Subject: Screwdriver spindle for our hire machines

Hello,

We hire out automatic screw fastening machines to contract assemblers. They run them hard, often in two shifts, and adjust them without asking us. We need a new electric screwdriver spindle for these machines, about 1,200 a year. It is a mid-priced product: cost matters, but a machine that stands still costs us more.

It drives M2 to M3 screws, 15 a minute, with about 1 s of driving and 3 s of pause. We need 1,000 rpm unloaded and 0.15 to 1.0 N m. At the set torque the bit has to stop by itself and the spindle has to report it. The machine's slide presses on the screw with up to 60 N. We would like a year, about 3 million screws, between overhauls, and our workshop must be able to open the spindle without destroying anything.

The spindle bolts behind an 8 mm plate with a 27 mm hole and two M4 screws 44 mm apart. Only what stands ahead of the plate can be reached, so torque setting, reading and bit changes must be done there, by hand. The tip has to stand at least 65 mm ahead of the plate's rear face. Behind the plate there is room for a body 40 mm across (60 mm at the fixing) and 280 mm long, plug included. The slide carries 750 g at most, with bit and plug.

Our bits have a 5 mm round shank with two wings and are 44 mm long. Our cables end in a six-pole GX16 plug rated at 5 A: 24 V DC, return, start, reverse, torque reached and earth.

The rooms are dry and reach 40 °C. People lean on these machines, so the back end of the body should take 100 N from the side.

Kind regards,
Fleet engineering

The designer's answer:

The brief sets three loads. The bit takes 60 N of thrust. The drive must give 1.0 N m with something in hand, so I size the structure for 1.4 N m. The back end takes 100 N from the side, at the end of a long lever. The harder part is access: everything a hand needs must pass a 27 mm hole.

**Where to measure the torque**

The plain way is to limit the motor's current. Gears of this size lose about a fifth, and the loss moves with grease and temperature. If the efficiency falls from 80 to 70%, the same current gives an eighth less torque at the bit. A clutch on the output shaft avoids that, but its spring and setting would rotate with the bit.

I let the gears' ring gear push against a clutch instead. It carries the output torque less the input torque, 1 − 1/(16 × 0.8) = 92% of what the bit gives. At 70% efficiency that is 91%, so the setting hardly moves. The clutch also stands still while the screw is driven.

Six 4 mm balls on a 9 mm radius sit in the pockets of a cam disc keyed to the ring gear. The lobes begin at 30 degrees and lift the balls 1.26 mm. The spring has 2.3 mm wire, a 17.2 mm mean diameter and four active coils: 81,500 × 2.3⁴ / (8 × 17.2³ × 4) = 14 N/mm. Nine turns of a 1 mm thread take it from 14 to 140 N. With a friction of 0.1 the disc slips at 140 × 0.009 × 0.72 / (1 − 0.1 × 0.72) = 0.98 N m, which is 1.06 N m at the bit. The lowest setting gives 0.11 N m.

The spring also presses the ring gear backwards. On a plain face, friction would add 140 × 0.1 × 0.0115 = 0.16 N m to the slip torque, and it would vary. A needle thrust bearing removes most of that.

A magnet on the pressure plate moves under a Hall sensor as the balls lift. At 0.6 mm the controller brakes the motor, and it reports the torque once the balls are in the next pockets.

**Motor and gears in a 33 mm tube**

A brushed motor would need less electronics, but 3 million starts a year would wear its brushes. I take a brushless one, 26 mm by 60 mm, with 16,000 rpm unloaded, 35 mN m rated and 107 mN m at peak. It needs 16 to 1. A single planetary stage with an 18-tooth sun would need a 270-tooth ring, 108 mm across at module 0.4. Two stages of 4 to 1 share one 54-tooth ring of 24.95 mm. The suns and planets have 18 teeth, just above the 17 at which undercut begins.

At 80% the peak is 0.107 × 16 × 0.8 = 1.37 N m, against 1.06 at the clutch's top setting. At 1.4 N m each output planet's mesh carries 0.35 / 0.0036 / 3 = 32 N, or 43 MPa in a tooth 6 mm wide. Suns and planets are case-hardened 16MnCr5. One screw needs at most 78 mN m from the motor; held for half a second in every four, that is 28 mN m rms, below the rating.

A brushless motor with Hall sensors needs more wires than the plug's six poles, so the driver board sits behind the motor. Stalled at its peak, the motor takes 7.5 A at about 14 V, or 4.4 A from the supply; while it turns, the controller limits the supply to the plug's 5 A.

**Reaching the spring from the front**

A setting knob at the back would be out of reach. The torque ring is therefore 26 mm across and passes the plate's hole with 0.5 mm a side. It runs on an M16 × 1 thread on the nose. The spring lies behind the plate, with the spindle's rear bearing in between. A sliding sleeve would cut the nose off from its flange, so three 2 mm pins pass through holes in the nose and carry the load from a washer to the spring's seat. A sprung ball clicks twelve times a turn, about 0.009 N m a click.

The plate hides most of the scale on the neck, so I cut nine more marks on the nose's thread, read at the ring's front edge. A single row would face the operator only by chance, so they stand on four flats, one of which is always within 45 degrees of the operator. The stop ring lies ahead of them; inside the torque ring's bore it would take the place of two marks. The tenth setting, the lowest, is where the torque ring meets it.

The spindle runs in an 8 × 12 and an 8 × 16 mm ball bearing inside the nose. The rear one passes the 60 N through a snap ring into the nose, and the spindle drives off a floating carrier through a hexagon, so no thrust reaches the gears. The bit is held by two 2 mm balls under a sleeve, which is pushed back 3.5 mm against 4.5 to 9 N.

**A cartridge in a tube**

Nose, clutch housing, gear case and motor mount screw together into a cartridge of 28 mm, each joint centred by a plain register. The front tube and flange go over it from the front, and the rear tube locks the front one. Two half-shells with screws would be easier to open, but they would split the bores that have to stay in line.

The bare tubes may burn people who lean on them. A slotted nylon guard, 39.6 mm across, therefore slides over both from the rear and is held between flange and cap. It leaves 1 mm of air over the tubes, except at its ends, which rest on them for 16 mm at the front and 14 mm at the rear, and its 4 mm slots are too narrow for a finger. Its front end is no wider than the flange's collar, so that the M4 screws can be drawn. The labels are on the guard.

At 1,200 a year casting tools don't pay for round pieces, so these are turned from bar. Tubes, flange, cap, clutch housing and motor mount are aluminium 6061-T6 to save mass. The nose is C45 steel; spindle, gear case, carriers and ring gear are 42CrMo4. The cam disc is 100Cr6, hardened and polished. Planets and suns are hobbed. The ring gear's teeth run straight through, so that a broach can pass. Only the board's holder is moulded, in glass-filled nylon with 1 degree of draft. The guard is turned from tube of the same nylon, and its slots are milled.

**Assembly and opening**

The spindle and bearings go into the nose, then chuck, spring seat, clutch and gears follow from both ends. The motor comes in with its mount, its pinion passing through the mount's bore. Sensor and driver board follow, then front tube, flange, rear tube and guard. The socket's leads have a service loop, and the cap is pushed in straight and held by two M2 screws, so nothing winds up. Pins, washer and torque ring go on after the flange, because the ring doesn't pass it. The sensor's thin leads run along the cartridge in a flute of the mount's thread.

To reach the board, the workshop pulls the cap, unplugs it, draws the guard off and unscrews the rear tube. Thread locker is the removable kind. The pinion is bonded on, so a motor is changed together with its pinion.

**Against the brief**

One change named below isn't in the model that follows: slower seating. It can't be released without it. The controller's program isn't in the model either.

- Speed: not shown. 16,000 / 16 = 1,000 rpm leaves nothing for the gears' drag. It has to be measured; if it falls short, the motor needs a faster winding.
- Torque, 0.15 to 1.0 N m: to be tested. It holds from a friction of about 0.08 upwards; at 0.06 the top setting gives only 0.94 N m, and a spring 7% too soft misses 1.0 N m as well. Either calls for a stiffer spring. Run dry, the top setting exceeds the motor's peak and the stall cut-out ends the cycle.
- Stop and signal: missed at low settings, otherwise to be tested with the controller's program. On hard joints at full speed I expect 0.1 to 0.2 N m of overshoot, which about doubles a setting of 0.15 N m. The controller must slow the motor before the head seats; how it finds that point has to be worked out and tested, and driving may take longer. The motor may give its 78 mN m for at most (35/78)² × 4 = 0.8 s in every four, or it exceeds its rating.
- Thrust of 60 N: met, about 7 MPa on the spindle's shoulder; the rear bearing may take some 150 N axially, a quarter of its static rating.
- Side load of 100 N: met. The front tube's thinnest section sees 19.1 N m / 627 mm³ = 30 MPa, plus some 35 from tightening; even trebled by the groove, that is under the 240 MPa at which 6061-T6 yields. Each M4 screw takes about 600 N of the 5 kN that class 8.8 bears.
- Plate and plug: met, 0.5 mm a side in the hole, ears drilled 44 mm apart, six poles. Bits: not shown. The lock balls need a groove 10 mm from the shank's end; that and the wings' size have to be checked on the buyer's bits. Supply within 5 A: to be tested with the controller's program.
- Setting and bit change from the front: met, with 18 mm of the torque ring ahead of the plate even at the top setting. Reading: met, about 0.1 N m a mark, on whichever of the four flats faces the operator.
- Reach: met, 77 mm.
- Room: met, 39.8 mm across the guard with its labels, 53 mm at the fixing, 246 mm long with plug.
- Mass: not shown. My own budget was 565 g; the pieces add up to about 690 g, 50 g of it the guard. That leaves 60 g under the 750 g for the board's components and the grease, so the first spindle has to be weighed.
- Duty at 40 °C: to be tested. I estimate 92 °C at the board, which may reach 105 °C. Running under load without pauses is not allowed. The estimate leaves out the guard: the test must show how much hotter it and the slower seating make the board, and whether the guard stays cool enough to lean on, above all at its rear end, which has no air under it. The cap's end face and the flange stay bare, so the test must show how hot they get as well.
- A year between overhauls: to be tested. The balls slide on the lobes at every screw.
- Opening without damage: met, by threads, screws and snap rings.
- Cost: not costed; this has to be done before release.

One trade-off remains. The housing threads stop at any angle, so scale and flange ears line up only by chance; that is why the marks go all round.

design.py (build123d, millimetres) builds the pieces and their assembly, and ends with product, the parts list, where each made piece names the folder of its shop programs. Its other words: bodies: what moves as one, the first standing still; joins: how the copies of a body hold; joints: a tree, each at 0 in the pose drawn; holds_by: the pair that keeps a setting, or hand, or load; flexible: thin and springy; stops: copies that meet at the end of a range; couples: gears, screws, belts and cables; followers: pushed along until they touch; springs: their two ends; cables: drawn only; order: each copy with the way it comes from, and how far; show: about six seconds of the product at work; stands: false if it is held, hung or bolted down; mounted: what a wall, door or bench holds; planet: wheels on a carrier; part_of: the larger machine; yearly: how many are made in a year; spec: the ratings, loads, sizes and flows of such a product; aside: pushed off its place meanwhile; drives: what moves each axis; tools: tool points with their payload. Part 1 of 2:

FILE: design.py
"""Inline electric screwdriver spindle for automatic fastening machines: 24 V, 1,000 rpm, 0.15 to 1.0 N m.

A brushless motor turns the bit through two planetary stages. Six sprung balls in a cam disc hold the common ring gear;
at the set torque the lobes lift them, and a magnet on the pressure plate moves under a Hall sensor, which has the motor braked.
"""

import math

from build123d import *


# A station (_Z) is a piece's distance from the bit's tip. A turned piece has its own z = 0 at its front face, and its
# outside and bore are lists of steps: (diameter, z at which the step ends[, chamfer[, angle of a cone that leads to it]]).
# A groove is (diameter, from, to).

LEAN, TIP_HEIGHT = 23, 0.1
CHAMFER = 0.3
RUN = 0.05  # clearance of running and bonded fits
PRESS = 0.02  # m6 pins in reamed holes
END_PLAY = 0.1
FINE, FINE_LEAD, FINE_RELIEF = 0.75, 0.5, 1.6  # pitch, lead-in and relief of the housing threads
RELIEF_UNDER, RELIEF_OVER = 1.1, 0.2  # a relief's diameter against an outer and an inner thread's
REGISTER_L, REGISTER_PLAY = 2.5, 0.03  # a plain diameter beside its thread centres each joint of the cartridge

# Outside
TUBE_D, TUBE_BORE = 33, 30.2
SEAM_Z, REAR_Z = 186, 286
MOUTH_Z, NOSE_Z, RING_Z, FLANGE_Z = 29, 38.5, 45, 77
CARTRIDGE_D = 28  # nose collar, clutch housing, gear case and motor mount

# Flange: two M4 screws hold it on the host's plate, which has a 27 mm hole for the torque ring to pass
FLANGE_T, FLANGE_L, COLLAR_D = 9, 20, 36
EAR_PITCH, EAR_R = 44, 4.5
EAR_HOLE = 4.5
PILOT_D, FLANGE_WALL, FLANGE_SEAT = 24, 3, 10
FLANGE_BORE = [(PILOT_D, FLANGE_WALL), (CARTRIDGE_D + 0.2, FLANGE_SEAT), (TUBE_D, FLANGE_L)]
FLANGE_RELIEF = (TUBE_D + RELIEF_OVER, FLANGE_SEAT, FLANGE_SEAT + FINE_RELIEF)

# Tubes and cap
JOINT_D, JOINT_L = 31, 8  # M31 x 0.75: the front tube draws the flange against the nose, and the rear tube locks it
JOINT_DEPTH = JOINT_L + 2.5
CAP_L, CAP_LIP, CAP_WALL, CAP_RECESS = 9, 1.2, 2.5, 19.6  # the cap is pushed in straight, so that it can't wind up the leads
CAP_Z = REAR_Z - CAP_L
CAP_SCREW_D, CAP_SCREW_L, CAP_SCREW_HOLE, CAP_SCREW_HEAD, CAP_SCREW_Z = 2, 6, 2.2, 4.5, CAP_Z + 3  # two, countersunk in the tube
FRONT_TUBE_Z = FLANGE_Z + FLANGE_SEAT
FRONT_TUBE_L, REAR_TUBE_L = SEAM_Z - FRONT_TUBE_Z, REAR_Z - CAP_LIP - SEAM_Z
FRONT_TUBE_OUTSIDE = [(TUBE_D, FRONT_TUBE_L, 0.45)]
FRONT_TUBE_BORE = [(TUBE_BORE, FRONT_TUBE_L - JOINT_DEPTH), (JOINT_D, FRONT_TUBE_L, 0.15)]
FRONT_TUBE_RUNOUT = (TUBE_D - RELIEF_UNDER, FLANGE_L - FLANGE_SEAT - FINE_RELIEF, FLANGE_L - FLANGE_SEAT)
FRONT_TUBE_RELIEF = (JOINT_D + RELIEF_OVER, FRONT_TUBE_L - JOINT_DEPTH, FRONT_TUBE_L - JOINT_DEPTH + FINE_RELIEF)
REAR_TUBE_OUTSIDE = [(TUBE_D, REAR_TUBE_L)]
REAR_TUBE_BORE = [(JOINT_D, JOINT_DEPTH, 0.15), (TUBE_BORE, REAR_TUBE_L)]
REAR_TUBE_RELIEF = (JOINT_D + RELIEF_OVER, JOINT_DEPTH - FINE_RELIEF, JOINT_DEPTH)
SOCKET_D, SOCKET_PITCH = 16, 1  # GX16 panel thread, M16 x 1
SOCKET_AF, SOCKET_PLAY = 14.8, 0.1  # two flats key the socket in the cap
CAP_OUTSIDE = [(TUBE_BORE - 0.1, CAP_L - CAP_LIP, FINE_LEAD), (COLLAR_D, CAP_L)]  # its lip keeps the guard on
CAP_BORE = [(CAP_RECESS, CAP_L - CAP_WALL), (SOCKET_AF - 0.8, CAP_L, 0)]
LUG_R, LUG_ANGLE, LUG_TAP_L = 11.9, 270, 5  # earth screw in the cap's inner face

# Guard: a slotted sleeve that stands off the hot tubes, held between flange and cap. Its front end lets the host's M4 screws pass
GUARD_D, GUARD_AIR_D, GUARD_BORE_D, GUARD_PLAY = 39.6, 35, TUBE_D + 0.2, 0.3
GUARD_Z = FLANGE_Z + FLANGE_L
GUARD_L = REAR_Z - CAP_LIP - GUARD_PLAY - GUARD_Z
GUARD_OUTSIDE = [(COLLAR_D, 13), (GUARD_D, GUARD_L)]
GUARD_BORE = [(GUARD_BORE_D, 16), (GUARD_AIR_D, GUARD_L - 14), (GUARD_BORE_D, GUARD_L)]
GUARD_SLOTS, GUARD_SLOT_L, GUARD_SLOT_W, GUARD_ROWS = 12, 48, 4, [41, 95, 149]  # the last row leaves room for the labels
GUARD_HOLE = 5.5  # the cap screws pass it

# Bit: 5 mm round shank with two wings (H5 type), cross tip PH1
BIT_L, BLADE_D, BLADE_L, TAPER_L, SHANK_D = 44, 3, 23, 3, 5
WING_W, WING_PITCH, WING_L = 1.5, 4.6, 5

# Bearings and snap rings
JOURNAL_D = 8
BEARING_SEAT = JOURNAL_D + 0.005  # k5
CHUCK_D = JOURNAL_D - RUN
FRONT_BEARING, FRONT_RACE, FRONT_BEARING_Z = (12, 3.5), 9.3, 50  # MR128: outside, width
REAR_BEARING, REAR_RACE, REAR_BEARING_Z = (16, 5), 10.6, 71.5  # 688
SNAP_Z = REAR_BEARING_Z + REAR_BEARING[1]
SHAFT_RING = (7.6, 9.6, 0.8)  # SW 8: inside, outside, thickness
BORE_RING = (14, 16.8, 1)  # SB 16
WIRE_RING_WIRE = 0.8  # DIN 7993 A8

# Chuck
SLEEVE_D, SLEEVE_L = 12, 12
SLEEVE_MOUTH, SLEEVE_RECESS, SLEEVE_LAND, SLEEVE_TRAVEL = 9.5, 2.1, 9, 3.5
LOCK_CONE = 30  # it leads the lock balls in under the land, and is the sleeve's stop on the wire ring
LOCK_CONE_END = SLEEVE_RECESS + (SLEEVE_MOUTH - JOURNAL_D) / 2 / math.tan(math.radians(LOCK_CONE))
SLEEVE_OUTSIDE = [(SLEEVE_D, SLEEVE_L, 0.4)]
SLEEVE_BORE = [(SLEEVE_MOUTH, SLEEVE_RECESS), (JOURNAL_D, SLEEVE_LAND, 0.1, LOCK_CONE), (10.4, SLEEVE_L, 0.1)]
LOCK_BALL, LOCK_HOLE, LOCK_Z = 2, 2.1, MOUTH_Z + 5
LOCK_R = (CHUCK_D - LOCK_BALL) / 2
LOCK_TAPER, LOCK_THROAT = 20, 1.7  # each hole ends in a tapered seat, which keeps its ball out of the empty socket
LOCK_DROP = 0.1  # a seated ball lies so far below its locked place, so the sleeve never presses it into the taper
LOCK_SLOPE = math.tan(math.radians(LOCK_TAPER))
LOCK_APEX = LOCK_R - LOCK_DROP - LOCK_BALL / 2 / math.sin(math.radians(LOCK_TAPER))
LOCK_HOLE_DEPTH = CHUCK_D / 2 - LOCK_APEX - LOCK_HOLE / 2 / LOCK_SLOPE
LOCK_SEAT_L = (LOCK_HOLE - LOCK_THROAT) / 2 / LOCK_SLOPE
SPRING_COLLAR_L = 1.5
SPRING_COLLAR_OUTSIDE = [(10.4, 1, 0.1), (9.2, SPRING_COLLAR_L, 0.1)]
SPRING_COLLAR_BORE = [(JOURNAL_D + 0.1, SPRING_COLLAR_L, 0.1)]
SPRING_COLLAR_Z = FRONT_BEARING_Z - SPRING_COLLAR_L
SLEEVE_SPRING_Z = MOUTH_Z + SLEEVE_LAND
SLEEVE_SPRING = dict(wire=0.8, outer=10.1, active_coils=4, free_length=14, fitted_length=SPRING_COLLAR_Z - SLEEVE_SPRING_Z)  # 4.5 to 9 N

# Torque ring: nine turns on M16 x 1; it stands three turns above its lowest setting
RING_D, RING_L, RING_NUT = 26, 25, 12
NOSE_THREAD, NOSE_PITCH = 16, 1
TURNS_DOWN, TURNS_UP = 3, 6
RING_OUTSIDE = [(RING_D, RING_NUT, 1.2), (RING_D, RING_L)]
ROWS, ROW_START, ROW_PITCH, ROW_W, ROW_DEPTH = 10, 2.9, 2.2, 0.5, 0.2
RING_ROWS = [(RING_D - 2 * ROW_DEPTH, z, z + ROW_W) for z in (ROW_START + k * ROW_PITCH for k in range(ROWS))]
STOP_WIRE = 1.6  # DIN 7993 A16 keeps the ring from being screwed off
STOP_Z = RING_Z - TURNS_DOWN * NOSE_PITCH - STOP_WIRE / 2
RING_BORE = [(NOSE_THREAD, RING_NUT), (PILOT_D, RING_L, 0.2)]
WASHER_Z, WASHER_T = RING_Z + RING_NUT, 3
WASHER_OUTSIDE, WASHER_BORE = [(PILOT_D - 0.2, WASHER_T, 0.2)], [(NOSE_THREAD + 0.2, WASHER_T, 0.2)]
PIN_D, PIN_L, PIN_HOLE, PIN_LEAD, PIN_R, PINS, PIN_START = 2, 24, 2.1, 2.5, 10, 3, 90  # the pins lie loose in the nose
PIN_POCKET, PIN_SINK = 2.3, 1.2  # their ends keep the washer from turning
CLICKS, DIMPLE_D, DETENT_ANGLE = 12, 1.6, 15
DETENT_BALL, DETENT_HOLE, DETENT_DEPTH = 2, 2.1, 6
DETENT_BALL_Z = WASHER_Z + DIMPLE_D / 2 - DETENT_BALL / math.sqrt(2)
DETENT_SPRING_Z = WASHER_Z - DETENT_DEPTH
DETENT_SPRING = dict(wire=0.3, outer=1.9, active_coils=8, free_length=6, fitted_length=4.6)  # 3.5 N

# Nose. It is a piece apart from the clutch housing, so that the pin holes can be drilled; a pin spanner holds it by them
CLUTCH_THREAD, THREAD_L, REGISTER_D = 25, 6, 25.5  # M25 x 0.75
SPIGOT_L = REGISTER_L + THREAD_L
NECK_D, SEAT_ROOM = PILOT_D - 0.1, 22.3
NECK_Z = WASHER_Z + WASHER_T + TURNS_UP * NOSE_PITCH
HOUSING_Z = FLANGE_Z + FLANGE_WALL + 2
NOSE_NECK, NOSE_COLLAR, NOSE_SPIGOT = NECK_Z - NOSE_Z, FLANGE_Z + FLANGE_WALL - NOSE_Z, HOUSING_Z - NOSE_Z
NOSE_FLOOR, NOSE_REGISTER, NOSE_L = SNAP_Z + 3 - NOSE_Z, NOSE_SPIGOT + REGISTER_L, NOSE_SPIGOT + SPIGOT_L
NOSE_OUTSIDE = [(NOSE_THREAD, NOSE_NECK, 0.65), (NECK_D, NOSE_COLLAR), (CARTRIDGE_D, NOSE_SPIGOT, 0.2), (REGISTER_D - REGISTER_PLAY, NOSE_REGISTER), (CLUTCH_THREAD, NOSE_L, FINE_LEAD)]
NOSE_BORE = [(SLEEVE_D + 0.4, MOUTH_Z + SLEEVE_L + SLEEVE_TRAVEL - NOSE_Z), (11, FRONT_BEARING_Z - 0.5 - NOSE_Z, 0.1),
             (FRONT_BEARING[0], FRONT_BEARING_Z + FRONT_BEARING[1] + 0.5 - NOSE_Z), (FRONT_BEARING[0] + 0.4, NOSE_NECK + 2),
             (REAR_BEARING[0] - 1.5, REAR_BEARING_Z - NOSE_Z, 0.1), (REAR_BEARING[0], NOSE_FLOOR), (SEAT_ROOM, NOSE_L)]
NOSE_RELIEFS = [(NOSE_THREAD - 1.4, NOSE_NECK - 2, NOSE_NECK), (CLUTCH_THREAD - RELIEF_UNDER, NOSE_REGISTER, NOSE_REGISTER + FINE_RELIEF)]
NOSE_STOP_GROOVE = (NOSE_THREAD - STOP_WIRE, STOP_Z - STOP_WIRE / 2 - NOSE_Z, STOP_Z + STOP_WIRE / 2 + 0.05 - NOSE_Z)
NOSE_RING_GROOVE = (BORE_RING[1], SNAP_Z - NOSE_Z, SNAP_Z - NOSE_Z + BORE_RING[2] + 0.05)
TICK_DEPTH = 0.15
SETTINGS = [RING_Z + turn * NOSE_PITCH - NOSE_Z for turn in range(-TURNS_DOWN, TURNS_UP + 1)]
NECK_TICKS = [z + RING_L for z in SETTINGS]  # read at the ring's rear edge
# Where the host's plate covers the neck, the ring's front edge is read on one of four flats of the thread; at the lowest setting it meets the stop ring
SCALE_FLAT, SCALE_L = 7.3, SETTINGS[-1] + 1
FRONT_TICKS = SETTINGS[1:]

# Clutch. Its spring has 14 N/mm and gives 14 to 140 N: 0.11 to 1.07 N m at the bit, greased (friction 0.1).
# The shim, 0.1 to 1.0 thick, is chosen on a torque meter so that the lowest setting gives 0.11 N m; it takes up the scatter of spring and stack
PIN_Z = WASHER_Z + WASHER_T - PIN_SINK
SEAT_Z, SEAT_T, SEAT_L, SEAT_D, SPRING_GUIDE = PIN_Z + PIN_L, 2, 5.5, SEAT_ROOM - 0.2, 14
SEAT_OUTSIDE, SEAT_BORE = [(SEAT_D, SEAT_T, 0.2), (SPRING_GUIDE, SEAT_L)], [(10, SEAT_L)]
SHIM = (SPRING_GUIDE + 0.1, 20, 0.5)  # DIN 988 14 x 20
CLUTCH_SPRING_Z = SEAT_Z + SEAT_T + SHIM[2]
CLUTCH_SPRING = dict(wire=2.3, outer=19.5, active_coils=4, free_length=28.5, fitted_length=24.5)
PLATE_D, PLATE_T, PLATE_HUB, PLATE_BORE_D, HUB_ROOT = 19.8, 4, 6, 11, 0.5
PLATE_Z, PLATE_L = CLUTCH_SPRING_Z + CLUTCH_SPRING["fitted_length"] - PLATE_HUB, PLATE_HUB + PLATE_T
PLATE_BORE = [(PLATE_BORE_D, PLATE_L)]
TAB_W, TAB_R = 5, 11.1
MAGNET_D, MAGNET_L, MAGNET_HOLE, MAGNET_SINK = 2, 2, 2.05, 1.2  # it stands out of the steel, which would short its field
MAGNET_Z = PLATE_Z + PLATE_HUB + PLATE_T / 2
CLUTCH_BALL, ROLLER_L, BALL_HOLE, BALL_R = 4, 8, 4.1, 9
ROLLER_Z = PLATE_Z + PLATE_L
CLUTCH_BALL_Z = ROLLER_Z + ROLLER_L + CLUTCH_BALL / 2

# Cam disc. Each lobe is one arc from pocket to pocket, with no edge, flat top or free travel. It is steepest at the pocket,
# so the disc stands still up to the set torque and then snaps over. The track is a groove that hugs the balls: 1.9 GPa at the top setting
LOBES, RAMP, TRACK_R, TRACK_DEPTH = 6, 30, 2.5, 0.15
POCKET_ANGLE = 180 / LOBES
LOBE_R = BALL_R * math.radians(POCKET_ANGLE) / math.sin(math.radians(RAMP))  # of the groove's centre line
LIFT = LOBE_R * (1 - math.cos(math.radians(RAMP)))
CASE_BORE_D, CAM_T, CAM_GAP = 25, 3.2, 0.25
CAM_Z = CLUTCH_BALL_Z + CLUTCH_BALL / 2 - LIFT - TRACK_DEPTH
CAM_OUTSIDE, CAM_BORE = [(CASE_BORE_D - 0.2, CAM_T, 0.4)], [(10, CAM_T)]
DOG_W, DOG_L, NOTCH_W, NOTCH_FLOOR, NOTCH_CORNER = 4, 2, 4.1, 10.5, 1.1  # two dogs of the ring gear stand in its rim

# Gears: two stages of 4 to 1
MODULE, SUN_TEETH, PLANET_TEETH, PLANETS = 0.4, 18, 18, 3
PRESSURE_ANGLE, BACKLASH, TOOTH_CHAMFER = 20, 0.03, 0.2
RING_TEETH = SUN_TEETH + 2 * PLANET_TEETH
STAGE = 1 + RING_TEETH / SUN_TEETH
SUN_TURN = 180 / SUN_TEETH  # the ring gear has a gap on +x, so each planet has a tooth there and each sun a gap
ORBIT_R = MODULE * (SUN_TEETH + PLANET_TEETH) / 2
SUN_D, PLANET_D = MODULE * (SUN_TEETH + 2), MODULE * (PLANET_TEETH + 2)
RING_TIP_D, RING_ROOT_D = MODULE * (RING_TEETH - 1.5), MODULE * (RING_TEETH + 2.5)
FIRST_FACE, OUTPUT_FACE, PLANET_PIN = 4, 6, 3
PLANET_BORE, PLANET_PIN_SEAT = PLANET_PIN + RUN, PLANET_PIN - PRESS
CARRIER_D, CARRIER_T, PASSAGE_D = 20, 4, 8.6
DRIVE_HEX, SUN_HEX = 6, 5
HEX_PLAY = 0.15  # the output carrier floats on the spindle and finds its own centre
RING_GEAR_Z = CAM_Z + CAM_T - DOG_L
OUTPUT_CARRIER_Z = CAM_Z + CAM_T + END_PLAY
OUTPUT_PLANET_Z = OUTPUT_CARRIER_Z + CARRIER_T + END_PLAY
FIRST_CARRIER_Z = OUTPUT_PLANET_Z + OUTPUT_FACE + END_PLAY
FIRST_PLANET_Z = FIRST_CARRIER_Z + CARRIER_T + END_PLAY
THRUST_Z = FIRST_PLANET_Z + FIRST_FACE + END_PLAY
THRUST_BORE, THRUST_D, RACE_T, CAGE_T = 10, 24, 1, 2  # AXK 1024 between two AS 1024: it takes the spring's load off the ring gear
THRUST_L = CAGE_T + 2 * RACE_T
RING_GEAR_L = THRUST_Z - RING_GEAR_Z
RING_GEAR_OUTSIDE = [(CASE_BORE_D - RUN, RING_GEAR_L, 0.2)]
RING_GEAR_BORE = [(RING_ROOT_D + 0.3, DOG_L, 0.2), (RING_TIP_D, RING_GEAR_L, 0.2)]
RING_LAND = 1.5  # it runs on a land at each end, so that the grease hardly drags
RING_GEAR_WAIST = (CASE_BORE_D - 0.4, DOG_L + RING_LAND, RING_GEAR_L - RING_LAND)
CARRIER_OUTSIDE = [(CARRIER_D, CARRIER_T)]
SUN_L = OUTPUT_FACE + CARRIER_T - 0.2
SUN_OUTSIDE = [(SUN_D, OUTPUT_FACE, TOOTH_CHAMFER), (6, SUN_L, 0.6)]

# Spindle
SPINDLE_L = OUTPUT_CARRIER_Z + CARRIER_T - 0.2 - MOUTH_Z
BIT_SOCKET_L, HEX_L = BIT_L - MOUTH_Z, CARRIER_T + 0.4
SPINDLE_OUTSIDE = [(CHUCK_D, FRONT_BEARING_Z - MOUTH_Z), (BEARING_SEAT, FRONT_BEARING_Z + FRONT_BEARING[1] - MOUTH_Z), (9.2, REAR_BEARING_Z - MOUTH_Z, 0.1),
                   (BEARING_SEAT, SNAP_Z + 3 - MOUTH_Z), (7, SPINDLE_L, 0.5)]
WIRE_SEAT = LOCK_CONE_END - WIRE_RING_WIRE / 2 / math.sin(math.radians(LOCK_CONE))
WIRE_RING_Z = MOUTH_Z + WIRE_SEAT
SPINDLE_GROOVES = [(JOURNAL_D - WIRE_RING_WIRE, WIRE_SEAT - WIRE_RING_WIRE / 2, WIRE_SEAT + WIRE_RING_WIRE / 2 + 0.05),
                   (SHAFT_RING[0], SNAP_Z - MOUTH_Z, SNAP_Z - MOUTH_Z + SHAFT_RING[2] + 0.05)]

# Gear case and clutch housing
MOUNT_THREAD, CASE_ROOT = 26, 0.5  # M26 x 0.75
CASE_Z = PLATE_Z - 1
CASE_WALL, CASE_FLOOR, CASE_L = ROLLER_Z + 0.5 - CASE_Z, CAM_Z - CAM_GAP - CASE_Z, THRUST_Z + THRUST_L + SPIGOT_L - CASE_Z
CASE_REGISTER, CASE_SHOULDER, CASE_SOCKET = CASE_WALL + THREAD_L, CASE_WALL + SPIGOT_L, CASE_L - THREAD_L - 0.1
CASE_OUTSIDE = [(PLATE_BORE_D - RUN, CASE_WALL), (CLUTCH_THREAD, CASE_REGISTER, FINE_LEAD), (REGISTER_D - REGISTER_PLAY, CASE_SHOULDER, FINE_LEAD), (CARTRIDGE_D, CASE_L, 0.2)]
CASE_BORE = [(PASSAGE_D, CASE_WALL + 2, 0.1), (12, CASE_FLOOR), (CASE_BORE_D, CASE_SOCKET), (MOUNT_THREAD, CASE_L, 0.15)]
CASE_RELIEF = (CLUTCH_THREAD - RELIEF_UNDER, CASE_REGISTER - FINE_RELIEF, CASE_REGISTER)
CASE_BORE_RELIEF = (MOUNT_THREAD + RELIEF_OVER, CASE_SOCKET, CASE_SOCKET + FINE_RELIEF)
HOUSING_L, HOUSING_REGISTER, HOUSING_SOCKET = CASE_Z + CASE_SHOULDER - HOUSING_Z, REGISTER_L + 0.2, SPIGOT_L + FINE_RELIEF
HOUSING_OUTSIDE = [(CARTRIDGE_D, HOUSING_L, 0.2)]
HOUSING_BORE = [(REGISTER_D, HOUSING_REGISTER), (CLUTCH_THREAD, HOUSING_SOCKET, 0.25), (PLATE_D + 0.6, HOUSING_L - HOUSING_SOCKET - 0.8, 0.6),
                (2 * BALL_R + CLUTCH_BALL + 0.6, HOUSING_L - HOUSING_SOCKET, 0.1), (CLUTCH_THREAD, HOUSING_L - HOUSING_REGISTER, 0.25), (REGISTER_D, HOUSING_L)]
HOUSING_RELIEFS = [(CLUTCH_THREAD + RELIEF_OVER, z, z + FINE_RELIEF) for z in (HOUSING_SOCKET - FINE_RELIEF, HOUSING_L - HOUSING_SOCKET)]
FLAT_W, HOUSING_FLATS, CASE_FLATS = 8, (24, HOUSING_L / 2), (27, CASE_SHOULDER + 5)  # for spanners: across, and z of the middle
KEYWAY_W, KEYWAY = TAB_W + 1.2, (MAGNET_Z - 5.5 - HOUSING_Z, MAGNET_Z + 2.8 - HOUSING_Z)  # its edges clear the fillets at the tab's root
SENSOR_FLAT, SENSOR_POCKET_W = 12.4, 9

# Trip sensor. Boards and holder lie with x across, y along the spindle and z towards the parts
SENSOR_W, SENSOR_L, SENSOR_T = 8, 18, 0.8
SENSOR_Z = MAGNET_Z + 0.3 - SENSOR_L
SENSOR_SCREWS, SENSOR_SLOT = (2.8, 8.3), (3.2, 2.2)
SENSOR_SCREW_D, SENSOR_SCREW_L = 2, 3
HALL_Y = MAGNET_Z - 2.1 - SENSOR_Z
SENSOR_PAD_Y, SENSOR_PAD_PITCH = 12.3, 2
SENSOR_POCKET = (SENSOR_Z - 1 - HOUSING_Z, SENSOR_Z + SENSOR_L + 0.5 - HOUSING_Z)
MILLED_CORNER = 1.6

# Motor and its mount
MOTOR_D, MOTOR_L, MOTOR_SHAFT, MOTOR_FLAT = 26, 60, 3, 1.2
MOTOR_BOSS, MOTOR_PITCH, MOTOR_SCREW_D, MOTOR_TAP_L, MOTOR_HOLES = (10, 1.5), 17, 2.5, 5, 4
MOTOR_SCREW_L, MOTOR_SCREW_HOLE, MOTOR_COUNTERBORE = 8, 2.7, (5, 5.5)
PINION_Z = FIRST_PLANET_Z + END_PLAY
MOUNT_Z = THRUST_Z + 0.3
MOUNT_HUB = THRUST_Z + THRUST_L - MOUNT_Z  # it centres the thrust bearing
MOUNT_SHOULDER, MOUNT_L = MOUNT_HUB + SPIGOT_L, SEAM_Z + JOINT_L - MOUNT_Z
MOUNT_FACE = MOUNT_SHOULDER + 1.5
MOTOR_Z = MOUNT_Z + MOUNT_FACE
MOUNT_OUTSIDE = [(THRUST_BORE - 0.1, MOUNT_HUB, 0.2), (CASE_BORE_D - REGISTER_PLAY, MOUNT_HUB + REGISTER_L), (MOUNT_THREAD, MOUNT_SHOULDER, RELIEF_UNDER / 2),
                 (CARTRIDGE_D, MOUNT_L - 2 * JOINT_L, 0.2), (JOINT_D, MOUNT_L, RELIEF_UNDER / 2)]
MOUNT_BORE = [(SUN_D + 0.3, MOUNT_FACE - MOTOR_BOSS[1] - 0.5, 0.1), (MOTOR_BOSS[0], MOUNT_FACE), (MOTOR_D + 0.1, MOUNT_L)]
MOUNT_RELIEF = (MOUNT_THREAD - RELIEF_UNDER, MOUNT_SHOULDER - FINE_RELIEF, MOUNT_SHOULDER)
# The sensor's leads take the nearest of four flutes in the thread, which leave the sleeve closed; the socket spanner grips them too
FLUTES, FLUTE_D, FLUTE_FLOOR = 4, 5, 14.1

# Driver board and its holder
HOLDER_Z = MOTOR_Z + MOTOR_L
BOARD_W, BOARD_L, BOARD_T, BOARD_Y, BOARD_CORNER = 26, 38, 1.6, 10, 1
HOLDER_W, HOLDER_L = 23, BOARD_Y + BOARD_L
HOLDER_WALL, HOLDER_TOP, HOLDER_NOTCH, RIB_W, RIB_H, BOSS_D, BOSS_HOLE, DRAFT = 2, 3.5, 10, 1.4, 3, 4.4, 1.8, 1
HOLDER_FLOOR, HOLDER_ROOT = -7.1, 0.6
BOARD_UNDER = HOLDER_FLOOR + RIB_H
BOARD_HOLES, BOARD_HOLE = [(8.6, 13.2), (-8.6, 25.6)], 2.4
HOLDER_SCREW_L, EARTH_SCREW_L, SCREW_WASHER = 6, 5, (MOTOR_SCREW_HOLE, 6, 0.5)
HOLDER_WASHER_Z = HOLDER_Z + HOLDER_WALL + 0.1
LUG_T, LUG_REACH, LUG_L = 0.5, 4.6, 6
BOARD_TOP = BOARD_UNDER + BOARD_T
# Connectors: place and turn on the board, then width, depth and height
SUPPLY_PLUG, PHASE_PLUG = ((-3.2, 33.3, 180), (16, 7.6, 2)), ((-2.2, 4.7, 0), (16, 7.6, 2))  # Molex Pico-Lock 2.0
HALL_PLUG, TRIP_PLUG = ((9.8, 5.4, 270), (8, 2.9, 4.3)), ((9.8, 33.8, 270), (5, 2.9, 4.3))  # JST SH
POWER_PITCH, PLUG_OUT = 2, 2

# GX16 socket and plug
NUT_AF, NUT_T = 19, 2.5
SOCKET_Z = REAR_Z - CAP_WALL
SOCKET_FLANGE_T, SOCKET_BACK, CUP_L, CONTACT_R = 1.5, 3.5, 3, 3.5
PLUG_Z = REAR_Z + NUT_T + 0.5
COUPLING_D, COUPLING_L, COUPLING_FLUTES = 18.5, 6.5, 36
PLUG_NECK, PLUG_D, PLUG_END_D, PLUG_BODY, PLUG_L = 14.5, 17.2, 16.4, (9.5, 25.5), 34
CLAMP_D, CLAMP_L, CLAMP_SPAN, CLAMP_PITCH, CLAMP_TURN = 9, 5, 14, 10, 30
CABLE_D = 5.5

# Blank labels: station, length, first angle and arc
LABEL_T = 0.08
TYPE_LABEL, TEST_LABEL = (252, 18.5, 198, 93), (231, 16, 210, 73)

BASE = (Align.CENTER, Align.CENTER, Align.MIN)
TOP = (Align.CENTER, Align.CENTER, Align.MAX)


def contour(steps, inside=False):
    """The corners (diameter, z) of a stepped outside or bore, with a chamfer on each edge that stands out."""
    way, points, start = -1 if inside else 1, [], 0
    for k, (d, end, *own) in enumerate(steps):
        rises = [way * (d - steps[j][0]) / 2 if 0 <= j < len(steps) else math.inf for j in (k - 1, k + 1)]
        first, last = (max(0, min(own[0] if own else CHAMFER, rise)) for rise in rises)
        first, lead = (rises[0], rises[0] / math.tan(math.radians(own[1]))) if own[1:] else (first, first)
        points += [(d - 2 * way * first, start), (d, start + lead), (d, end - last), (d - 2 * way * last, end)]
        start = end
    points = [(round(d, 4), round(z, 4)) for d, z in points]
    points = [p for k, p in enumerate(points) if k == 0 or p != points[k - 1]]
    return [p for k, p in enumerate(points) if not (0 < k < len(points) - 1 and points[k - 1][0] == p[0] == points[k + 1][0])]


def half_section(outside, bore=None, grooves=(), recesses=()):
    """The sketch of a turned piece, with grooves in its outside and recesses in its bore."""
    inner = contour(bore, True) if bore else [(0, 0), (0, outside[-1][1])]
    with BuildSketch(Plane.XZ) as section:
        with BuildLine():
            Polyline([(d / 2, z) for d, z in contour(outside) + inner[::-1]], close=True)
        make_face()
        for cuts, side in ((grooves, Align.MIN), (recesses, Align.MAX)):
            for d, start, end in cuts:
                with Locations((d / 2, start)):
                    Rectangle(d / 2, end - start, align=(side, Align.MIN), mode=Mode.SUBTRACT)
    return section.sketch


def polar(radius, angle):
    return radius * math.cos(math.radians(angle)), radius * math.sin(math.radians(angle))


def flanks(teeth, inner_d, outer_d, thinner):
    """For each involute tooth its two flanks, as three points each, and a fourth at the foot if that lies inside the base circle. The first tooth lies on +x."""
    base = MODULE * teeth / 2 * math.cos(math.radians(PRESSURE_ANGLE))
    involute = lambda angle: math.tan(angle) - angle
    half = lambda r: math.degrees((math.pi / 2 - thinner / MODULE) / teeth + involute(math.radians(PRESSURE_ANGLE)) - involute(math.acos(min(1, base / r))))
    radii = (max(base, inner_d / 2), MODULE * teeth / 2, outer_d / 2)
    foot = [inner_d / 2] * (inner_d / 2 < base)
    return [([polar(r, k * 360 / teeth - half(r)) for r in (*foot, *radii)], [polar(r, k * 360 / teeth + half(r)) for r in (*foot, *radii)[::-1]]) for k in range(teeth)]


def toothed(teeth, inner_d, outer_d, thinner=BACKLASH):
    """The sketch of a spur gear, or of the room inside a ring gear."""
    sides = flanks(teeth, inner_d, outer_d, thinner)
    with BuildSketch() as wheel:
        with BuildLine():
            for (up, down), (following, _) in zip(sides, sides[1:] + sides[:1]):
                if len(up) > 3:
                    Line(up[:2])
                    Line(down[-2:])
                ThreePointArc(up[-3:])
                RadiusArc(up[-1], down[0], -outer_d / 2)
                ThreePointArc(down[:3])
                RadiusArc(down[-1], following[0], -inner_d / 2)
        make_face()
    return wheel.sketch


def spur(teeth):
    return toothed(teeth, MODULE * (teeth - 2.5), MODULE * (teeth + 2))


def make_front_tube():
    with BuildPart() as tube:
        revolve(half_section(FRONT_TUBE_OUTSIDE, FRONT_TUBE_BORE, [FRONT_TUBE_RUNOUT], [FRONT_TUBE_RELIEF]), Axis.Z)
    return tube.part


def make_rear_tube():
    with BuildPart() as tube:
        revolve(half_section(REAR_TUBE_OUTSIDE, REAR_TUBE_BORE, recesses=[REAR_TUBE_RELIEF]), Axis.Z)
        with Locations([Plane((side * TUBE_D / 2, 0, CAP_SCREW_Z - SEAM_Z), z_dir=(side, 0, 0)) for side in (1, -1)]):
            CounterSinkHole(CAP_SCREW_HOLE / 2, CAP_SCREW_HEAD / 2, TUBE_D - TUBE_BORE, counter_sink_angle=90)
    return tube.part


def two_flats(d, across):
    """The sketch of the socket's barrel, or of its hole."""
    with BuildSketch() as section:
        Circle(d / 2)
        Rectangle(d, across, mode=Mode.INTERSECT)
    return section.sketch


def make_rear_cap():
    with BuildPart() as cap:
        revolve(half_section(CAP_OUTSIDE, CAP_BORE), Axis.Z)
        extrude(two_flats(SOCKET_D + 2 * SOCKET_PLAY, SOCKET_AF + SOCKET_PLAY), CAP_L, dir=(0, 0, 1), mode=Mode.SUBTRACT)
        with Locations(Plane.YZ), Locations((0, CAP_SCREW_Z - CAP_Z)):
            Cylinder(CAP_SCREW_D / 2, TUBE_D, mode=Mode.SUBTRACT)
        with Locations(polar(LUG_R, LUG_ANGLE)):
            Cylinder(MOTOR_SCREW_D / 2, LUG_TAP_L, align=BASE, mode=Mode.SUBTRACT)
    return cap.part


def make_guard():
    with BuildPart() as guard:
        revolve(half_section(GUARD_OUTSIDE, GUARD_BORE), Axis.Z)
        for angle in around(GUARD_SLOTS):
            with BuildSketch(Plane((0, 0, 0), x_dir=(0, 0, 1), z_dir=(*polar(1, angle), 0))):
                with Locations([(z, 0) for z in (GUARD_ROWS[:-1] if 180 < angle < 300 else GUARD_ROWS)]):
                    SlotOverall(GUARD_SLOT_L, GUARD_SLOT_W)
            extrude(amount=GUARD_D, mode=Mode.SUBTRACT)
        with Locations(Plane.YZ), Locations((0, CAP_SCREW_Z - GUARD_Z)):
            Cylinder(GUARD_HOLE / 2, 2 * GUARD_D, mode=Mode.SUBTRACT)
    return guard.part


def flange_tangents():
    """Where a flank leaves the collar and where it meets the ear, in the first quadrant."""
    angle = math.degrees(math.acos((COLLAR_D / 2 - EAR_R) / (EAR_PITCH / 2)))
    x, y = polar(EAR_R, angle)
    return polar(COLLAR_D / 2, angle), (EAR_PITCH / 2 + x, y)


def make_flange():
    (cx, cy), (ex, ey) = flange_tangents()
    with BuildPart() as flange:
        with BuildSketch():
            with BuildLine():
                for s in (1, -1):
                    ThreePointArc((s * ex, -s * ey), (s * (EAR_PITCH / 2 + EAR_R), 0), (s * ex, s * ey))
                    Line((s * ex, s * ey), (s * cx, s * cy))
                    ThreePointArc((s * cx, s * cy), (0, s * COLLAR_D / 2), (-s * cx, s * cy))
                    Line((-s * cx, s * cy), (-s * ex, s * ey))
            make_face()
        extrude(amount=FLANGE_T)
        chamfer(flange.edges().group_by(Axis.Z)[0], CHAMFER)
        with Locations((0, 0, FLANGE_T)):
            Cylinder(COLLAR_D / 2, FLANGE_L - FLANGE_T, align=BASE)
        chamfer(flange.edges().group_by(Axis.Z)[-1], CHAMFER)
        with BuildSketch(Plane.XZ):
            with BuildLine():
                Polyline([(d / 2, z) for d, z in contour(FLANGE_BORE, True)] + [(0, FLANGE_L), (0, 0)], close=True)
            make_face()
            with Locations((0, FLANGE_RELIEF[1])):
                Rectangle(FLANGE_RELIEF[0] / 2, FINE_RELIEF, align=Align.MIN)
        revolve(axis=Axis.Z, mode=Mode.SUBTRACT)
        with PolarLocations(EAR_PITCH / 2, 2):
            Hole(EAR_HOLE / 2)
    return flange.part


def make_nose():
    with BuildPart() as nose:
        revolve(half_section(NOSE_OUTSIDE, NOSE_BORE, [*NOSE_RELIEFS, NOSE_STOP_GROOVE], [NOSE_RING_GROOVE]), Axis.Z)
        with Locations((0, 0, NOSE_NECK)), PolarLocations(PIN_R, PINS, PIN_START):
            Cylinder(PIN_HOLE / 2, NOSE_FLOOR - NOSE_NECK, align=BASE, mode=Mode.SUBTRACT)
            Cone(PIN_LEAD / 2, 0, PIN_LEAD / 2 / math.tan(math.radians(59)), align=BASE, mode=Mode.SUBTRACT)
        for across in (Plane.XZ, Plane.YZ):
            with BuildSketch(across):
                with Locations((SCALE_FLAT, 0), (-SCALE_FLAT - NOSE_THREAD / 2, 0)):
                    Rectangle(NOSE_THREAD / 2, SCALE_L, align=Align.MIN)
                with Locations([(side * SCALE_FLAT, z) for side in (1, -1) for z in FRONT_TICKS]):
                    RegularPolygon(TICK_DEPTH, 4)
            extrude(amount=PILOT_D / 2, both=True, mode=Mode.SUBTRACT)
        with BuildSketch(Plane.YZ):
            with Locations([(-NECK_D / 2, z) for z in NECK_TICKS]):
                RegularPolygon(TICK_DEPTH, 4)
        extrude(amount=PILOT_D / 2, both=True, mode=Mode.SUBTRACT)
    return nose.part


def make_torque_ring():
    """Its outside is knurled, in rows."""
    with BuildPart() as ring:
        revolve(half_section(RING_OUTSIDE, RING_BORE, RING_ROWS), Axis.Z)
        with Locations((*polar(PIN_R, DETENT_ANGLE), RING_NUT)):
            Cylinder(DETENT_HOLE / 2, DETENT_DEPTH, align=TOP, mode=Mode.SUBTRACT)
    return ring.part


def make_adjusting_washer():
    with BuildPart() as washer:
        revolve(half_section(WASHER_OUTSIDE, WASHER_BORE), Axis.Z)
        with Locations((0, 0, WASHER_T)), PolarLocations(PIN_R, PINS, PIN_START):
            Hole(PIN_POCKET / 2, PIN_SINK)
        with PolarLocations(PIN_R, CLICKS, DETENT_ANGLE):
            Cone(DIMPLE_D / 2, 0, DIMPLE_D / 2, align=BASE, mode=Mode.SUBTRACT)
    return washer.part


def make_spring_seat():
    with BuildPart() as seat:
        revolve(half_section(SEAT_OUTSIDE, SEAT_BORE), Axis.Z)
    return seat.part


def sleeve(inside, outside, length):
    with BuildPart() as tube:
        Cylinder(outside / 2, length, align=BASE)
        Hole(inside / 2)
    return tube.part


def coil(spring):
    return sleeve(spring["outer"] - 2 * spring["wire"], spring["outer"], spring["fitted_length"])


def make_clutch_spring():
    return coil(CLUTCH_SPRING)


def make_sleeve_spring():
    return coil(SLEEVE_SPRING)


def make_detent_spring():
    return coil(DETENT_SPRING)


def spanner_flats(across, z):
    """The sketch of what is cut away for them."""
    with BuildSketch(Plane.XZ) as flats:
        with Locations((0, z)):
            Rectangle(TUBE_D, FLAT_W)
            Rectangle(across, FLAT_W, mode=Mode.SUBTRACT)
    return flats.sketch


def make_clutch_housing():
    with BuildPart() as housing:
        revolve(half_section(HOUSING_OUTSIDE, HOUSING_BORE, recesses=HOUSING_RELIEFS), Axis.Z)
        extrude(spanner_flats(*HOUSING_FLATS), CARTRIDGE_D / 2, both=True, mode=Mode.SUBTRACT)
        seat = Plane.XZ.offset(SENSOR_FLAT)
        with BuildSketch(seat):
            with Locations((0, sum(SENSOR_POCKET) / 2)):
                RectangleRounded(SENSOR_POCKET_W, SENSOR_POCKET[1] - SENSOR_POCKET[0], MILLED_CORNER)
        extrude(amount=CARTRIDGE_D / 2, mode=Mode.SUBTRACT)
        with BuildSketch(Plane.XZ):
            with Locations((0, sum(KEYWAY) / 2)):
                RectangleRounded(KEYWAY_W, KEYWAY[1] - KEYWAY[0], MILLED_CORNER)
            with Locations([(0, SENSOR_Z + y - HOUSING_Z) for y in SENSOR_SCREWS]):
                Circle(SENSOR_SCREW_D / 2)
        extrude(amount=CARTRIDGE_D / 2, mode=Mode.SUBTRACT)
    return housing.part


def make_pressure_plate():
    with BuildPart() as plate:
        with BuildSketch(Plane.XY.offset(PLATE_HUB)) as outline:
            Circle(PLATE_D / 2)
            Rectangle(TAB_W, TAB_R, align=(Align.CENTER, Align.MAX))
            fillet([v for v in outline.vertices() if v.Y < 0 and abs(v.Y + TAB_R) > 0.1], 1.5)
        extrude(amount=PLATE_T)
        Cylinder(SPRING_GUIDE / 2, PLATE_HUB, align=BASE)
        fillet([e for e in plate.edges().filter_by_position(Axis.Z, PLATE_HUB, PLATE_HUB) if e.is_closed], HUB_ROOT)
        Hole(PLATE_BORE_D / 2)
        rims = plate.edges().filter_by(GeomType.CIRCLE)
        chamfer(rims.group_by(Axis.Z)[0] + [e for e in rims.group_by(Axis.Z)[-1] if e.is_closed], CHAMFER)
        with Locations(Plane.XZ.offset(TAB_R)), Locations((0, MAGNET_Z - PLATE_Z)):
            Hole(MAGNET_HOLE / 2, MAGNET_SINK)
    return plate.part


def make_gear_case():
    with BuildPart() as case:
        revolve(half_section(CASE_OUTSIDE, CASE_BORE, [CASE_RELIEF], [CASE_BORE_RELIEF]), Axis.Z)
        fillet(case.edges().filter_by_position(Axis.Z, CASE_FLOOR - 0.01, CASE_FLOOR + 0.01).sort_by(SortBy.RADIUS)[-1], CASE_ROOT)
        with PolarLocations(BALL_R, LOBES, POCKET_ANGLE):
            Cylinder(BALL_HOLE / 2, CASE_FLOOR, align=BASE, mode=Mode.SUBTRACT)
        extrude(spanner_flats(*CASE_FLATS), CARTRIDGE_D / 2, both=True, mode=Mode.SUBTRACT)
    return case.part


def track_plane(angle):
    """The plane across the ball track, so many degrees from a crest; its origin lies on the groove's centre line."""
    slope = math.asin(BALL_R * math.radians(angle) / LOBE_R)
    depth = TRACK_DEPTH - TRACK_R + LOBE_R * (1 - math.cos(slope))
    return Plane(Rot(0, 0, angle) * Pos(BALL_R, 0, depth) * Rot(90 + math.degrees(slope), 0, 0))


def track_section(angle):
    with BuildSketch(track_plane(angle)) as groove:
        Circle(TRACK_R)
        split(bisect_by=Plane.XZ, keep=Keep.BOTTOM)
    return groove.sketch


def make_cam_disc():
    foot = track_plane(POCKET_ANGLE)
    with BuildPart() as disc:
        revolve(half_section(CAM_OUTSIDE, CAM_BORE), Axis.Z)
        pocket = revolve(track_section(POCKET_ANGLE), Axis(foot.origin, -foot.x_dir), 2 * RAMP, mode=Mode.PRIVATE)
        lobe = loft([track_section(POCKET_ANGLE * k / 4) for k in range(-4, 5)], mode=Mode.PRIVATE)
        with PolarLocations(0, LOBES):
            add(pocket, mode=Mode.SUBTRACT)
            add(lobe, mode=Mode.SUBTRACT)
        with BuildSketch():
            with PolarLocations(NOTCH_FLOOR, 2):
                RectangleRounded(2 * NOTCH_W, NOTCH_W, NOTCH_CORNER, align=(Align.MIN, Align.CENTER))
        extrude(amount=CAM_T, mode=Mode.SUBTRACT)
    return disc.part


def ring_gaps():
    return flanks(RING_TEETH, RING_TIP_D - 0.1, RING_ROOT_D, -BACKLASH)


def make_ring_gear():
    with BuildPart() as ring:
        revolve(half_section(RING_GEAR_OUTSIDE, RING_GEAR_BORE, [RING_GEAR_WAIST]), Axis.Z)
        extrude(toothed(RING_TEETH, RING_TIP_D - 0.1, RING_ROOT_D, -BACKLASH), RING_GEAR_L, dir=(0, 0, 1), mode=Mode.SUBTRACT)
        with BuildSketch():
            Circle(CARTRIDGE_D / 2)
            Rectangle(CARTRIDGE_D, DOG_W, mode=Mode.SUBTRACT)
        extrude(amount=DOG_L, mode=Mode.SUBTRACT)
    return ring.part


def carrier(hexagon, turn=0):
    with BuildPart() as disc:
        revolve(half_section(CARRIER_OUTSIDE), Axis.Z)
        with BuildSketch():
            RegularPolygon(hexagon / 2, 6, major_radius=False, rotation=turn)
        extrude(amount=CARRIER_T, mode=Mode.SUBTRACT)
        with Locations((0, 0, CARRIER_T)), PolarLocations(ORBIT_R, PLANETS):
            CounterSinkHole(PLANET_PIN_SEAT / 2, PLANET_PIN / 2 + 0.2, counter_sink_angle=90)
    return disc.part


def make_output_carrier():
    return carrier(DRIVE_HEX)


def make_first_carrier():
    return carrier(SUN_HEX, SUN_TURN)


def planet(face):
    with BuildPart() as wheel:
        revolve(half_section([(PLANET_D + 0.01, face, TOOTH_CHAMFER)], [(PLANET_BORE, face, TOOTH_CHAMFER)]), Axis.Z)
        extrude(spur(PLANET_TEETH), face, dir=(0, 0, 1), mode=Mode.INTERSECT)
    return wheel.part


def make_output_planet():
    return planet(OUTPUT_FACE)


def make_first_planet():
    return planet(FIRST_FACE)


def make_second_sun():
    with BuildPart() as sun:
        extrude(spur(SUN_TEETH), OUTPUT_FACE, dir=(0, 0, 1))
        with BuildSketch(Plane.XY.offset(OUTPUT_FACE)):
            RegularPolygon((SUN_HEX - RUN) / 2, 6, major_radius=False)
        extrude(amount=SUN_L - OUTPUT_FACE)
        revolve(half_section([(SUN_D + 0.01, *SUN_OUTSIDE[0][1:]), SUN_OUTSIDE[1]]), Axis.Z, mode=Mode.INTERSECT)
    return sun.part


def flatted(d, flat):
    """The sketch of a round shaft or hole with one flat."""
    with BuildSketch() as section:
        Circle(d / 2)
        with Locations((flat, 0)):
            Rectangle(d, d, align=(Align.MIN, Align.CENTER), mode=Mode.SUBTRACT)
    return section.sketch


def make_pinion():
    with BuildPart() as pinion:
        revolve(half_section([(SUN_D + 0.01, FIRST_FACE, TOOTH_CHAMFER)]), Axis.Z)
        extrude(spur(SUN_TEETH), FIRST_FACE, dir=(0, 0, 1), mode=Mode.INTERSECT)
        extrude(flatted(MOTOR_SHAFT + RUN, MOTOR_FLAT + RUN / 2), FIRST_FACE, dir=(0, 0, 1), mode=Mode.SUBTRACT)
    return pinion.part


def make_motor_mount():
    with BuildPart() as mount:
        revolve(half_section(MOUNT_OUTSIDE, MOUNT_BORE, [MOUNT_RELIEF]), Axis.Z)
        with PolarLocations(MOTOR_PITCH / 2, 2):
            Cylinder(MOTOR_SCREW_HOLE / 2, MOUNT_FACE, align=BASE, mode=Mode.SUBTRACT)
            Cylinder(MOTOR_COUNTERBORE[0] / 2, MOUNT_HUB + MOTOR_COUNTERBORE[1], align=BASE, mode=Mode.SUBTRACT)
        with PolarLocations(FLUTE_FLOOR + FLUTE_D / 2, FLUTES):
            Cylinder(FLUTE_D / 2, MOUNT_L, align=BASE, mode=Mode.SUBTRACT)
    return mount.part


def make_spindle():
    with BuildPart() as spindle:
        revolve(half_section(SPINDLE_OUTSIDE, grooves=SPINDLE_GROOVES), Axis.Z)
        # Socket for a 5 mm round shank, with a channel for each wing
        Cylinder(SHANK_D / 2, BIT_SOCKET_L, align=BASE, mode=Mode.SUBTRACT)
        Cone(SHANK_D / 2 + CHAMFER, SHANK_D / 2, CHAMFER, align=BASE, mode=Mode.SUBTRACT)
        with PolarLocations(WING_PITCH / 2, 2):
            Cylinder(WING_W / 2, BIT_SOCKET_L, align=BASE, mode=Mode.SUBTRACT)
        # Guide hole and tapered seat of each lock ball
        for side in (1, -1):
            with Locations(Plane((0, side * (CHUCK_D / 2 - LOCK_HOLE_DEPTH), LOCK_Z - MOUTH_Z), z_dir=(0, -side, 0))):
                Cylinder(LOCK_HOLE / 2, JOURNAL_D / 2, align=TOP, mode=Mode.SUBTRACT)
                Cone(LOCK_HOLE / 2, LOCK_THROAT / 2, LOCK_SEAT_L, align=BASE, mode=Mode.SUBTRACT)
        with BuildSketch(Plane.XY.offset(SPINDLE_L - HEX_L)):
            Circle(JOURNAL_D)
            RegularPolygon((DRIVE_HEX - HEX_PLAY) / 2, 6, major_radius=False, mode=Mode.SUBTRACT)
        extrude(amount=HEX_L, mode=Mode.SUBTRACT)
    return spindle.part


def make_chuck_sleeve():
    with BuildPart() as part:
        revolve(half_section(SLEEVE_OUTSIDE, SLEEVE_BORE), Axis.Z)
    return part.part


def make_spring_collar():
    with BuildPart() as collar:
        revolve(half_section(SPRING_COLLAR_OUTSIDE, SPRING_COLLAR_BORE), Axis.Z)
    return collar.part


def make_board_holder():
    """Its origin lies on the spindle's axis, at the motor's rear face."""
    floor = Plane.XY.offset(HOLDER_FLOOR)
    with BuildPart() as holder:
        with BuildSketch(floor):
            Rectangle(HOLDER_W, HOLDER_L, align=(Align.CENTER, Align.MIN))
        extrude(amount=-HOLDER_WALL)
        with BuildSketch(floor):
            Rectangle(HOLDER_W, 2 * HOLDER_WALL + 0.4)
        extrude(amount=HOLDER_TOP - HOLDER_FLOOR, taper=DRAFT)
        split(bisect_by=Plane.XZ, keep=Keep.BOTTOM)
        with BuildSketch(floor):
            with Locations([(side * (HOLDER_W - RIB_W - 0.4) / 2, 1) for side in (1, -1)]):
                Rectangle(RIB_W, HOLDER_L - 1.2, align=(Align.CENTER, Align.MIN))
        extrude(amount=RIB_H, taper=DRAFT)
        with Locations([(x, BOARD_Y + y, HOLDER_FLOOR) for x, y in BOARD_HOLES]):
            Cone(BOSS_D / 2, BOSS_D / 2 - RIB_H * math.tan(math.radians(DRAFT)), RIB_H, align=BASE)
            Hole(BOSS_HOLE / 2)
        roots = holder.edges().filter_by_position(Axis.Z, HOLDER_FLOOR - 0.01, HOLDER_FLOOR + 0.01)
        fillet([e for e in roots if abs(e.center().X) < HOLDER_W / 2 - 1 and 1 < e.center().Y < HOLDER_L - 1], HOLDER_ROOT)
        with BuildSketch(Plane.XZ):
            with Locations((0, BOARD_UNDER)):
                Trapezoid(HOLDER_NOTCH, HOLDER_TOP - BOARD_UNDER, 90 + DRAFT, align=(Align.CENTER, Align.MIN))
            with PolarLocations(MOTOR_PITCH / 2, 2):
                Circle(MOTOR_SCREW_HOLE / 2)
        extrude(amount=-2 * HOLDER_WALL, mode=Mode.SUBTRACT)
    return holder.part

def make_driver_board():
    with BuildPart() as board:
        with BuildSketch():
            RectangleRounded(BOARD_W, BOARD_L, BOARD_CORNER, align=(Align.CENTER, Align.MIN))
            with Locations(BOARD_HOLES):
                Circle(BOARD_HOLE / 2, mode=Mode.SUBTRACT)
        extrude(amount=BOARD_T)
    return board.part


def make_sensor_board():
    with BuildPart() as board:
        with BuildSketch():
            RectangleRounded(SENSOR_W, SENSOR_L, BOARD_CORNER * 2, align=(Align.CENTER, Align.MIN))
            with Locations([(0, y) for y in SENSOR_SCREWS]):
                SlotOverall(*SENSOR_SLOT, rotation=90, mode=Mode.SUBTRACT)
        extrude(amount=SENSOR_T)
    return board.part


# Bought parts

def make_motor_stator():
    with BuildPart() as stator:
        revolve(half_section([(MOTOR_D, MOTOR_L)], [(MOTOR_SHAFT + RUN, 7, 0), (12, MOTOR_L - 9, 0), (MOTOR_SHAFT + RUN, MOTOR_L, 0)]), Axis.Z)
        Cylinder((MOTOR_BOSS[0] - 0.02) / 2, MOTOR_BOSS[1], align=TOP)
        Cylinder((MOTOR_SHAFT + RUN) / 2, MOTOR_BOSS[1], align=TOP, mode=Mode.SUBTRACT)
        with Locations((0, 0, MOTOR_L)):
            Cylinder(MOTOR_SHAFT, 3, align=TOP)
        with Locations((0, 0, 0), (0, 0, MOTOR_L - MOTOR_TAP_L)), PolarLocations(MOTOR_PITCH / 2, MOTOR_HOLES):
            Cylinder(MOTOR_SCREW_D / 2, MOTOR_TAP_L, align=BASE, mode=Mode.SUBTRACT)
    return stator.part


def make_motor_rotor():
    with BuildPart() as rotor:
        Cylinder(MOTOR_SHAFT / 2, MOTOR_L - 4, align=BASE)
        Cylinder(MOTOR_SHAFT / 2, MOTOR_Z - PINION_Z - FIRST_FACE, align=TOP)
        extrude(Plane.XY.offset(PINION_Z - MOTOR_Z) * flatted(MOTOR_SHAFT, MOTOR_FLAT), FIRST_FACE, dir=(0, 0, 1))
        with Locations((0, 0, 7.1)):
            Cylinder(5.7, MOTOR_L - 16.2, align=BASE)
    return rotor.part


def bearing_ring(inside, outside, width):
    with BuildPart() as ring:
        revolve(half_section([(outside, width, 0.2)], [(inside, width, 0.2)]), Axis.Z)
    return ring.part


def snap_ring(inside, outside, thickness):
    with BuildPart() as ring:
        with BuildSketch(Plane.XZ):
            with Locations((inside / 2, 0)):
                Rectangle((outside - inside) / 2, thickness, align=Align.MIN)
        revolve(axis=Axis.Z, revolution_arc=330)
    return ring.part


def wire_ring(shaft, wire):
    with BuildPart() as ring:
        with BuildSketch(Plane.XZ):
            with Locations((shaft / 2, 0)):
                Circle(wire / 2)
        revolve(axis=Axis.Z, revolution_arc=335)
    return ring.part


def make_ball(d):
    with BuildPart() as ball:
        Sphere(d / 2)
    return ball.part


def make_pin(d, length):
    with BuildPart() as pin:
        revolve(half_section([(d, length, d / 10)]), Axis.Z)
    return pin.part


def make_screw(d, length, head_d, head_h, hexagon=None):
    """With a hexagon socket, or else a pan head with a cross recess."""
    with BuildPart() as screw:
        Cylinder(head_d / 2, head_h, align=BASE)
        fillet(screw.edges().group_by(Axis.Z)[-1], head_h * (0.1 if hexagon else 0.55))
        Cylinder(d / 2, length, align=TOP)
        chamfer(screw.edges().group_by(Axis.Z)[0], d * 0.12)
        with BuildSketch(Plane.XY.offset(head_h)):
            if hexagon:
                RegularPolygon(hexagon / 2, 6, major_radius=False)
            else:
                Rectangle(d, d / 4)
                Rectangle(d / 4, d)
        extrude(amount=-head_h * 0.55, mode=Mode.SUBTRACT)
    return screw.part


def make_countersunk_screw(d, length, head_d, hexagon):
    cone = (head_d - d) / 2
    with BuildPart() as screw:
        Cylinder(d / 2, length, align=TOP)
        chamfer(screw.edges().group_by(Axis.Z)[0], d * 0.1)
        Cone(d / 2, head_d / 2, cone, align=TOP)
        with BuildSketch():
            RegularPolygon(hexagon / 2, 6, major_radius=False)
        extrude(amount=-cone * 0.7, mode=Mode.SUBTRACT)
    return screw.part


def make_bit():
    shank = (SHANK_D - 0.04) / 2
    with BuildPart() as bit:
        with BuildSketch(Plane.XZ):
            Polygon((0, 0), (0.6, 0.15), (BLADE_D / 2, 2), (BLADE_D / 2, BLADE_L), (shank, BLADE_L + TAPER_L), (shank, BIT_L - CHAMFER),
                    (shank - CHAMFER, BIT_L), (0, BIT_L), align=None)
            with Locations((LOCK_R, LOCK_Z)):
                Circle(LOCK_HOLE / 2, mode=Mode.SUBTRACT)
        revolve(axis=Axis.Z)
        with BuildSketch(Plane.XY.offset(BIT_L - WING_L)):
            SlotCenterToCenter(WING_PITCH, WING_W - 0.1)
        extrude(amount=WING_L - CHAMFER)
        for quarter in range(4):
            with BuildSketch(Plane.XY.rotated((0, 0, 90 * quarter))):
                with Locations((0.3, 0.3)):
                    Rectangle(BLADE_D, BLADE_D, align=Align.MIN)
            extrude(amount=7, dir=(*polar(0.25, 45 + 90 * quarter), 1), mode=Mode.SUBTRACT)
    return bit.part


def make_socket():
    """GX16 rear-mount socket, z = 0 where its flange bears on the cap."""
    reach = PLUG_Z + COUPLING_L - 1.5 - SOCKET_Z
    with BuildPart() as socket:
        revolve(half_section([(SOCKET_D, reach)]), Axis.Z)
        extrude(two_flats(SOCKET_D + 1, SOCKET_AF), reach, dir=(0, 0, 1), mode=Mode.INTERSECT)
        Cylinder(NUT_AF / 2, SOCKET_FLANGE_T, align=TOP)
        Cylinder(SOCKET_AF / 2, SOCKET_FLANGE_T + SOCKET_BACK, align=TOP)
        with Locations((0, 0, -SOCKET_FLANGE_T - SOCKET_BACK)), PolarLocations(CONTACT_R, 6):
            Cylinder(0.9, CUP_L, align=TOP)
        with Locations((0, 0, reach)):
            Hole(6.3, 8)
        with Locations((0, 0, reach - 8)), PolarLocations(CONTACT_R, 6):
            Cylinder(0.75, 6, align=BASE)
    return socket.part


def make_socket_nut():
    with BuildPart() as nut:
        with BuildSketch():
            RegularPolygon(NUT_AF / 2, 6, major_radius=False, rotation=30)
        extrude(amount=NUT_T)
        revolve(half_section([(NUT_AF * 1.14, NUT_T, 0.7)], [(SOCKET_D, NUT_T)]), Axis.Z, mode=Mode.INTERSECT)
    return nut.part


def make_coupling_ring():
    with BuildPart() as ring:
        revolve(half_section([(COUPLING_D, COUPLING_L, 0.4)], [(SOCKET_D, COUPLING_L - 0.8), (PLUG_NECK + 0.1, COUPLING_L, 0.1)]), Axis.Z)
        with PolarLocations(COUPLING_D / 2 + 0.15, COUPLING_FLUTES):
            Cylinder(0.45, COUPLING_L, align=BASE, mode=Mode.SUBTRACT)
    return ring.part
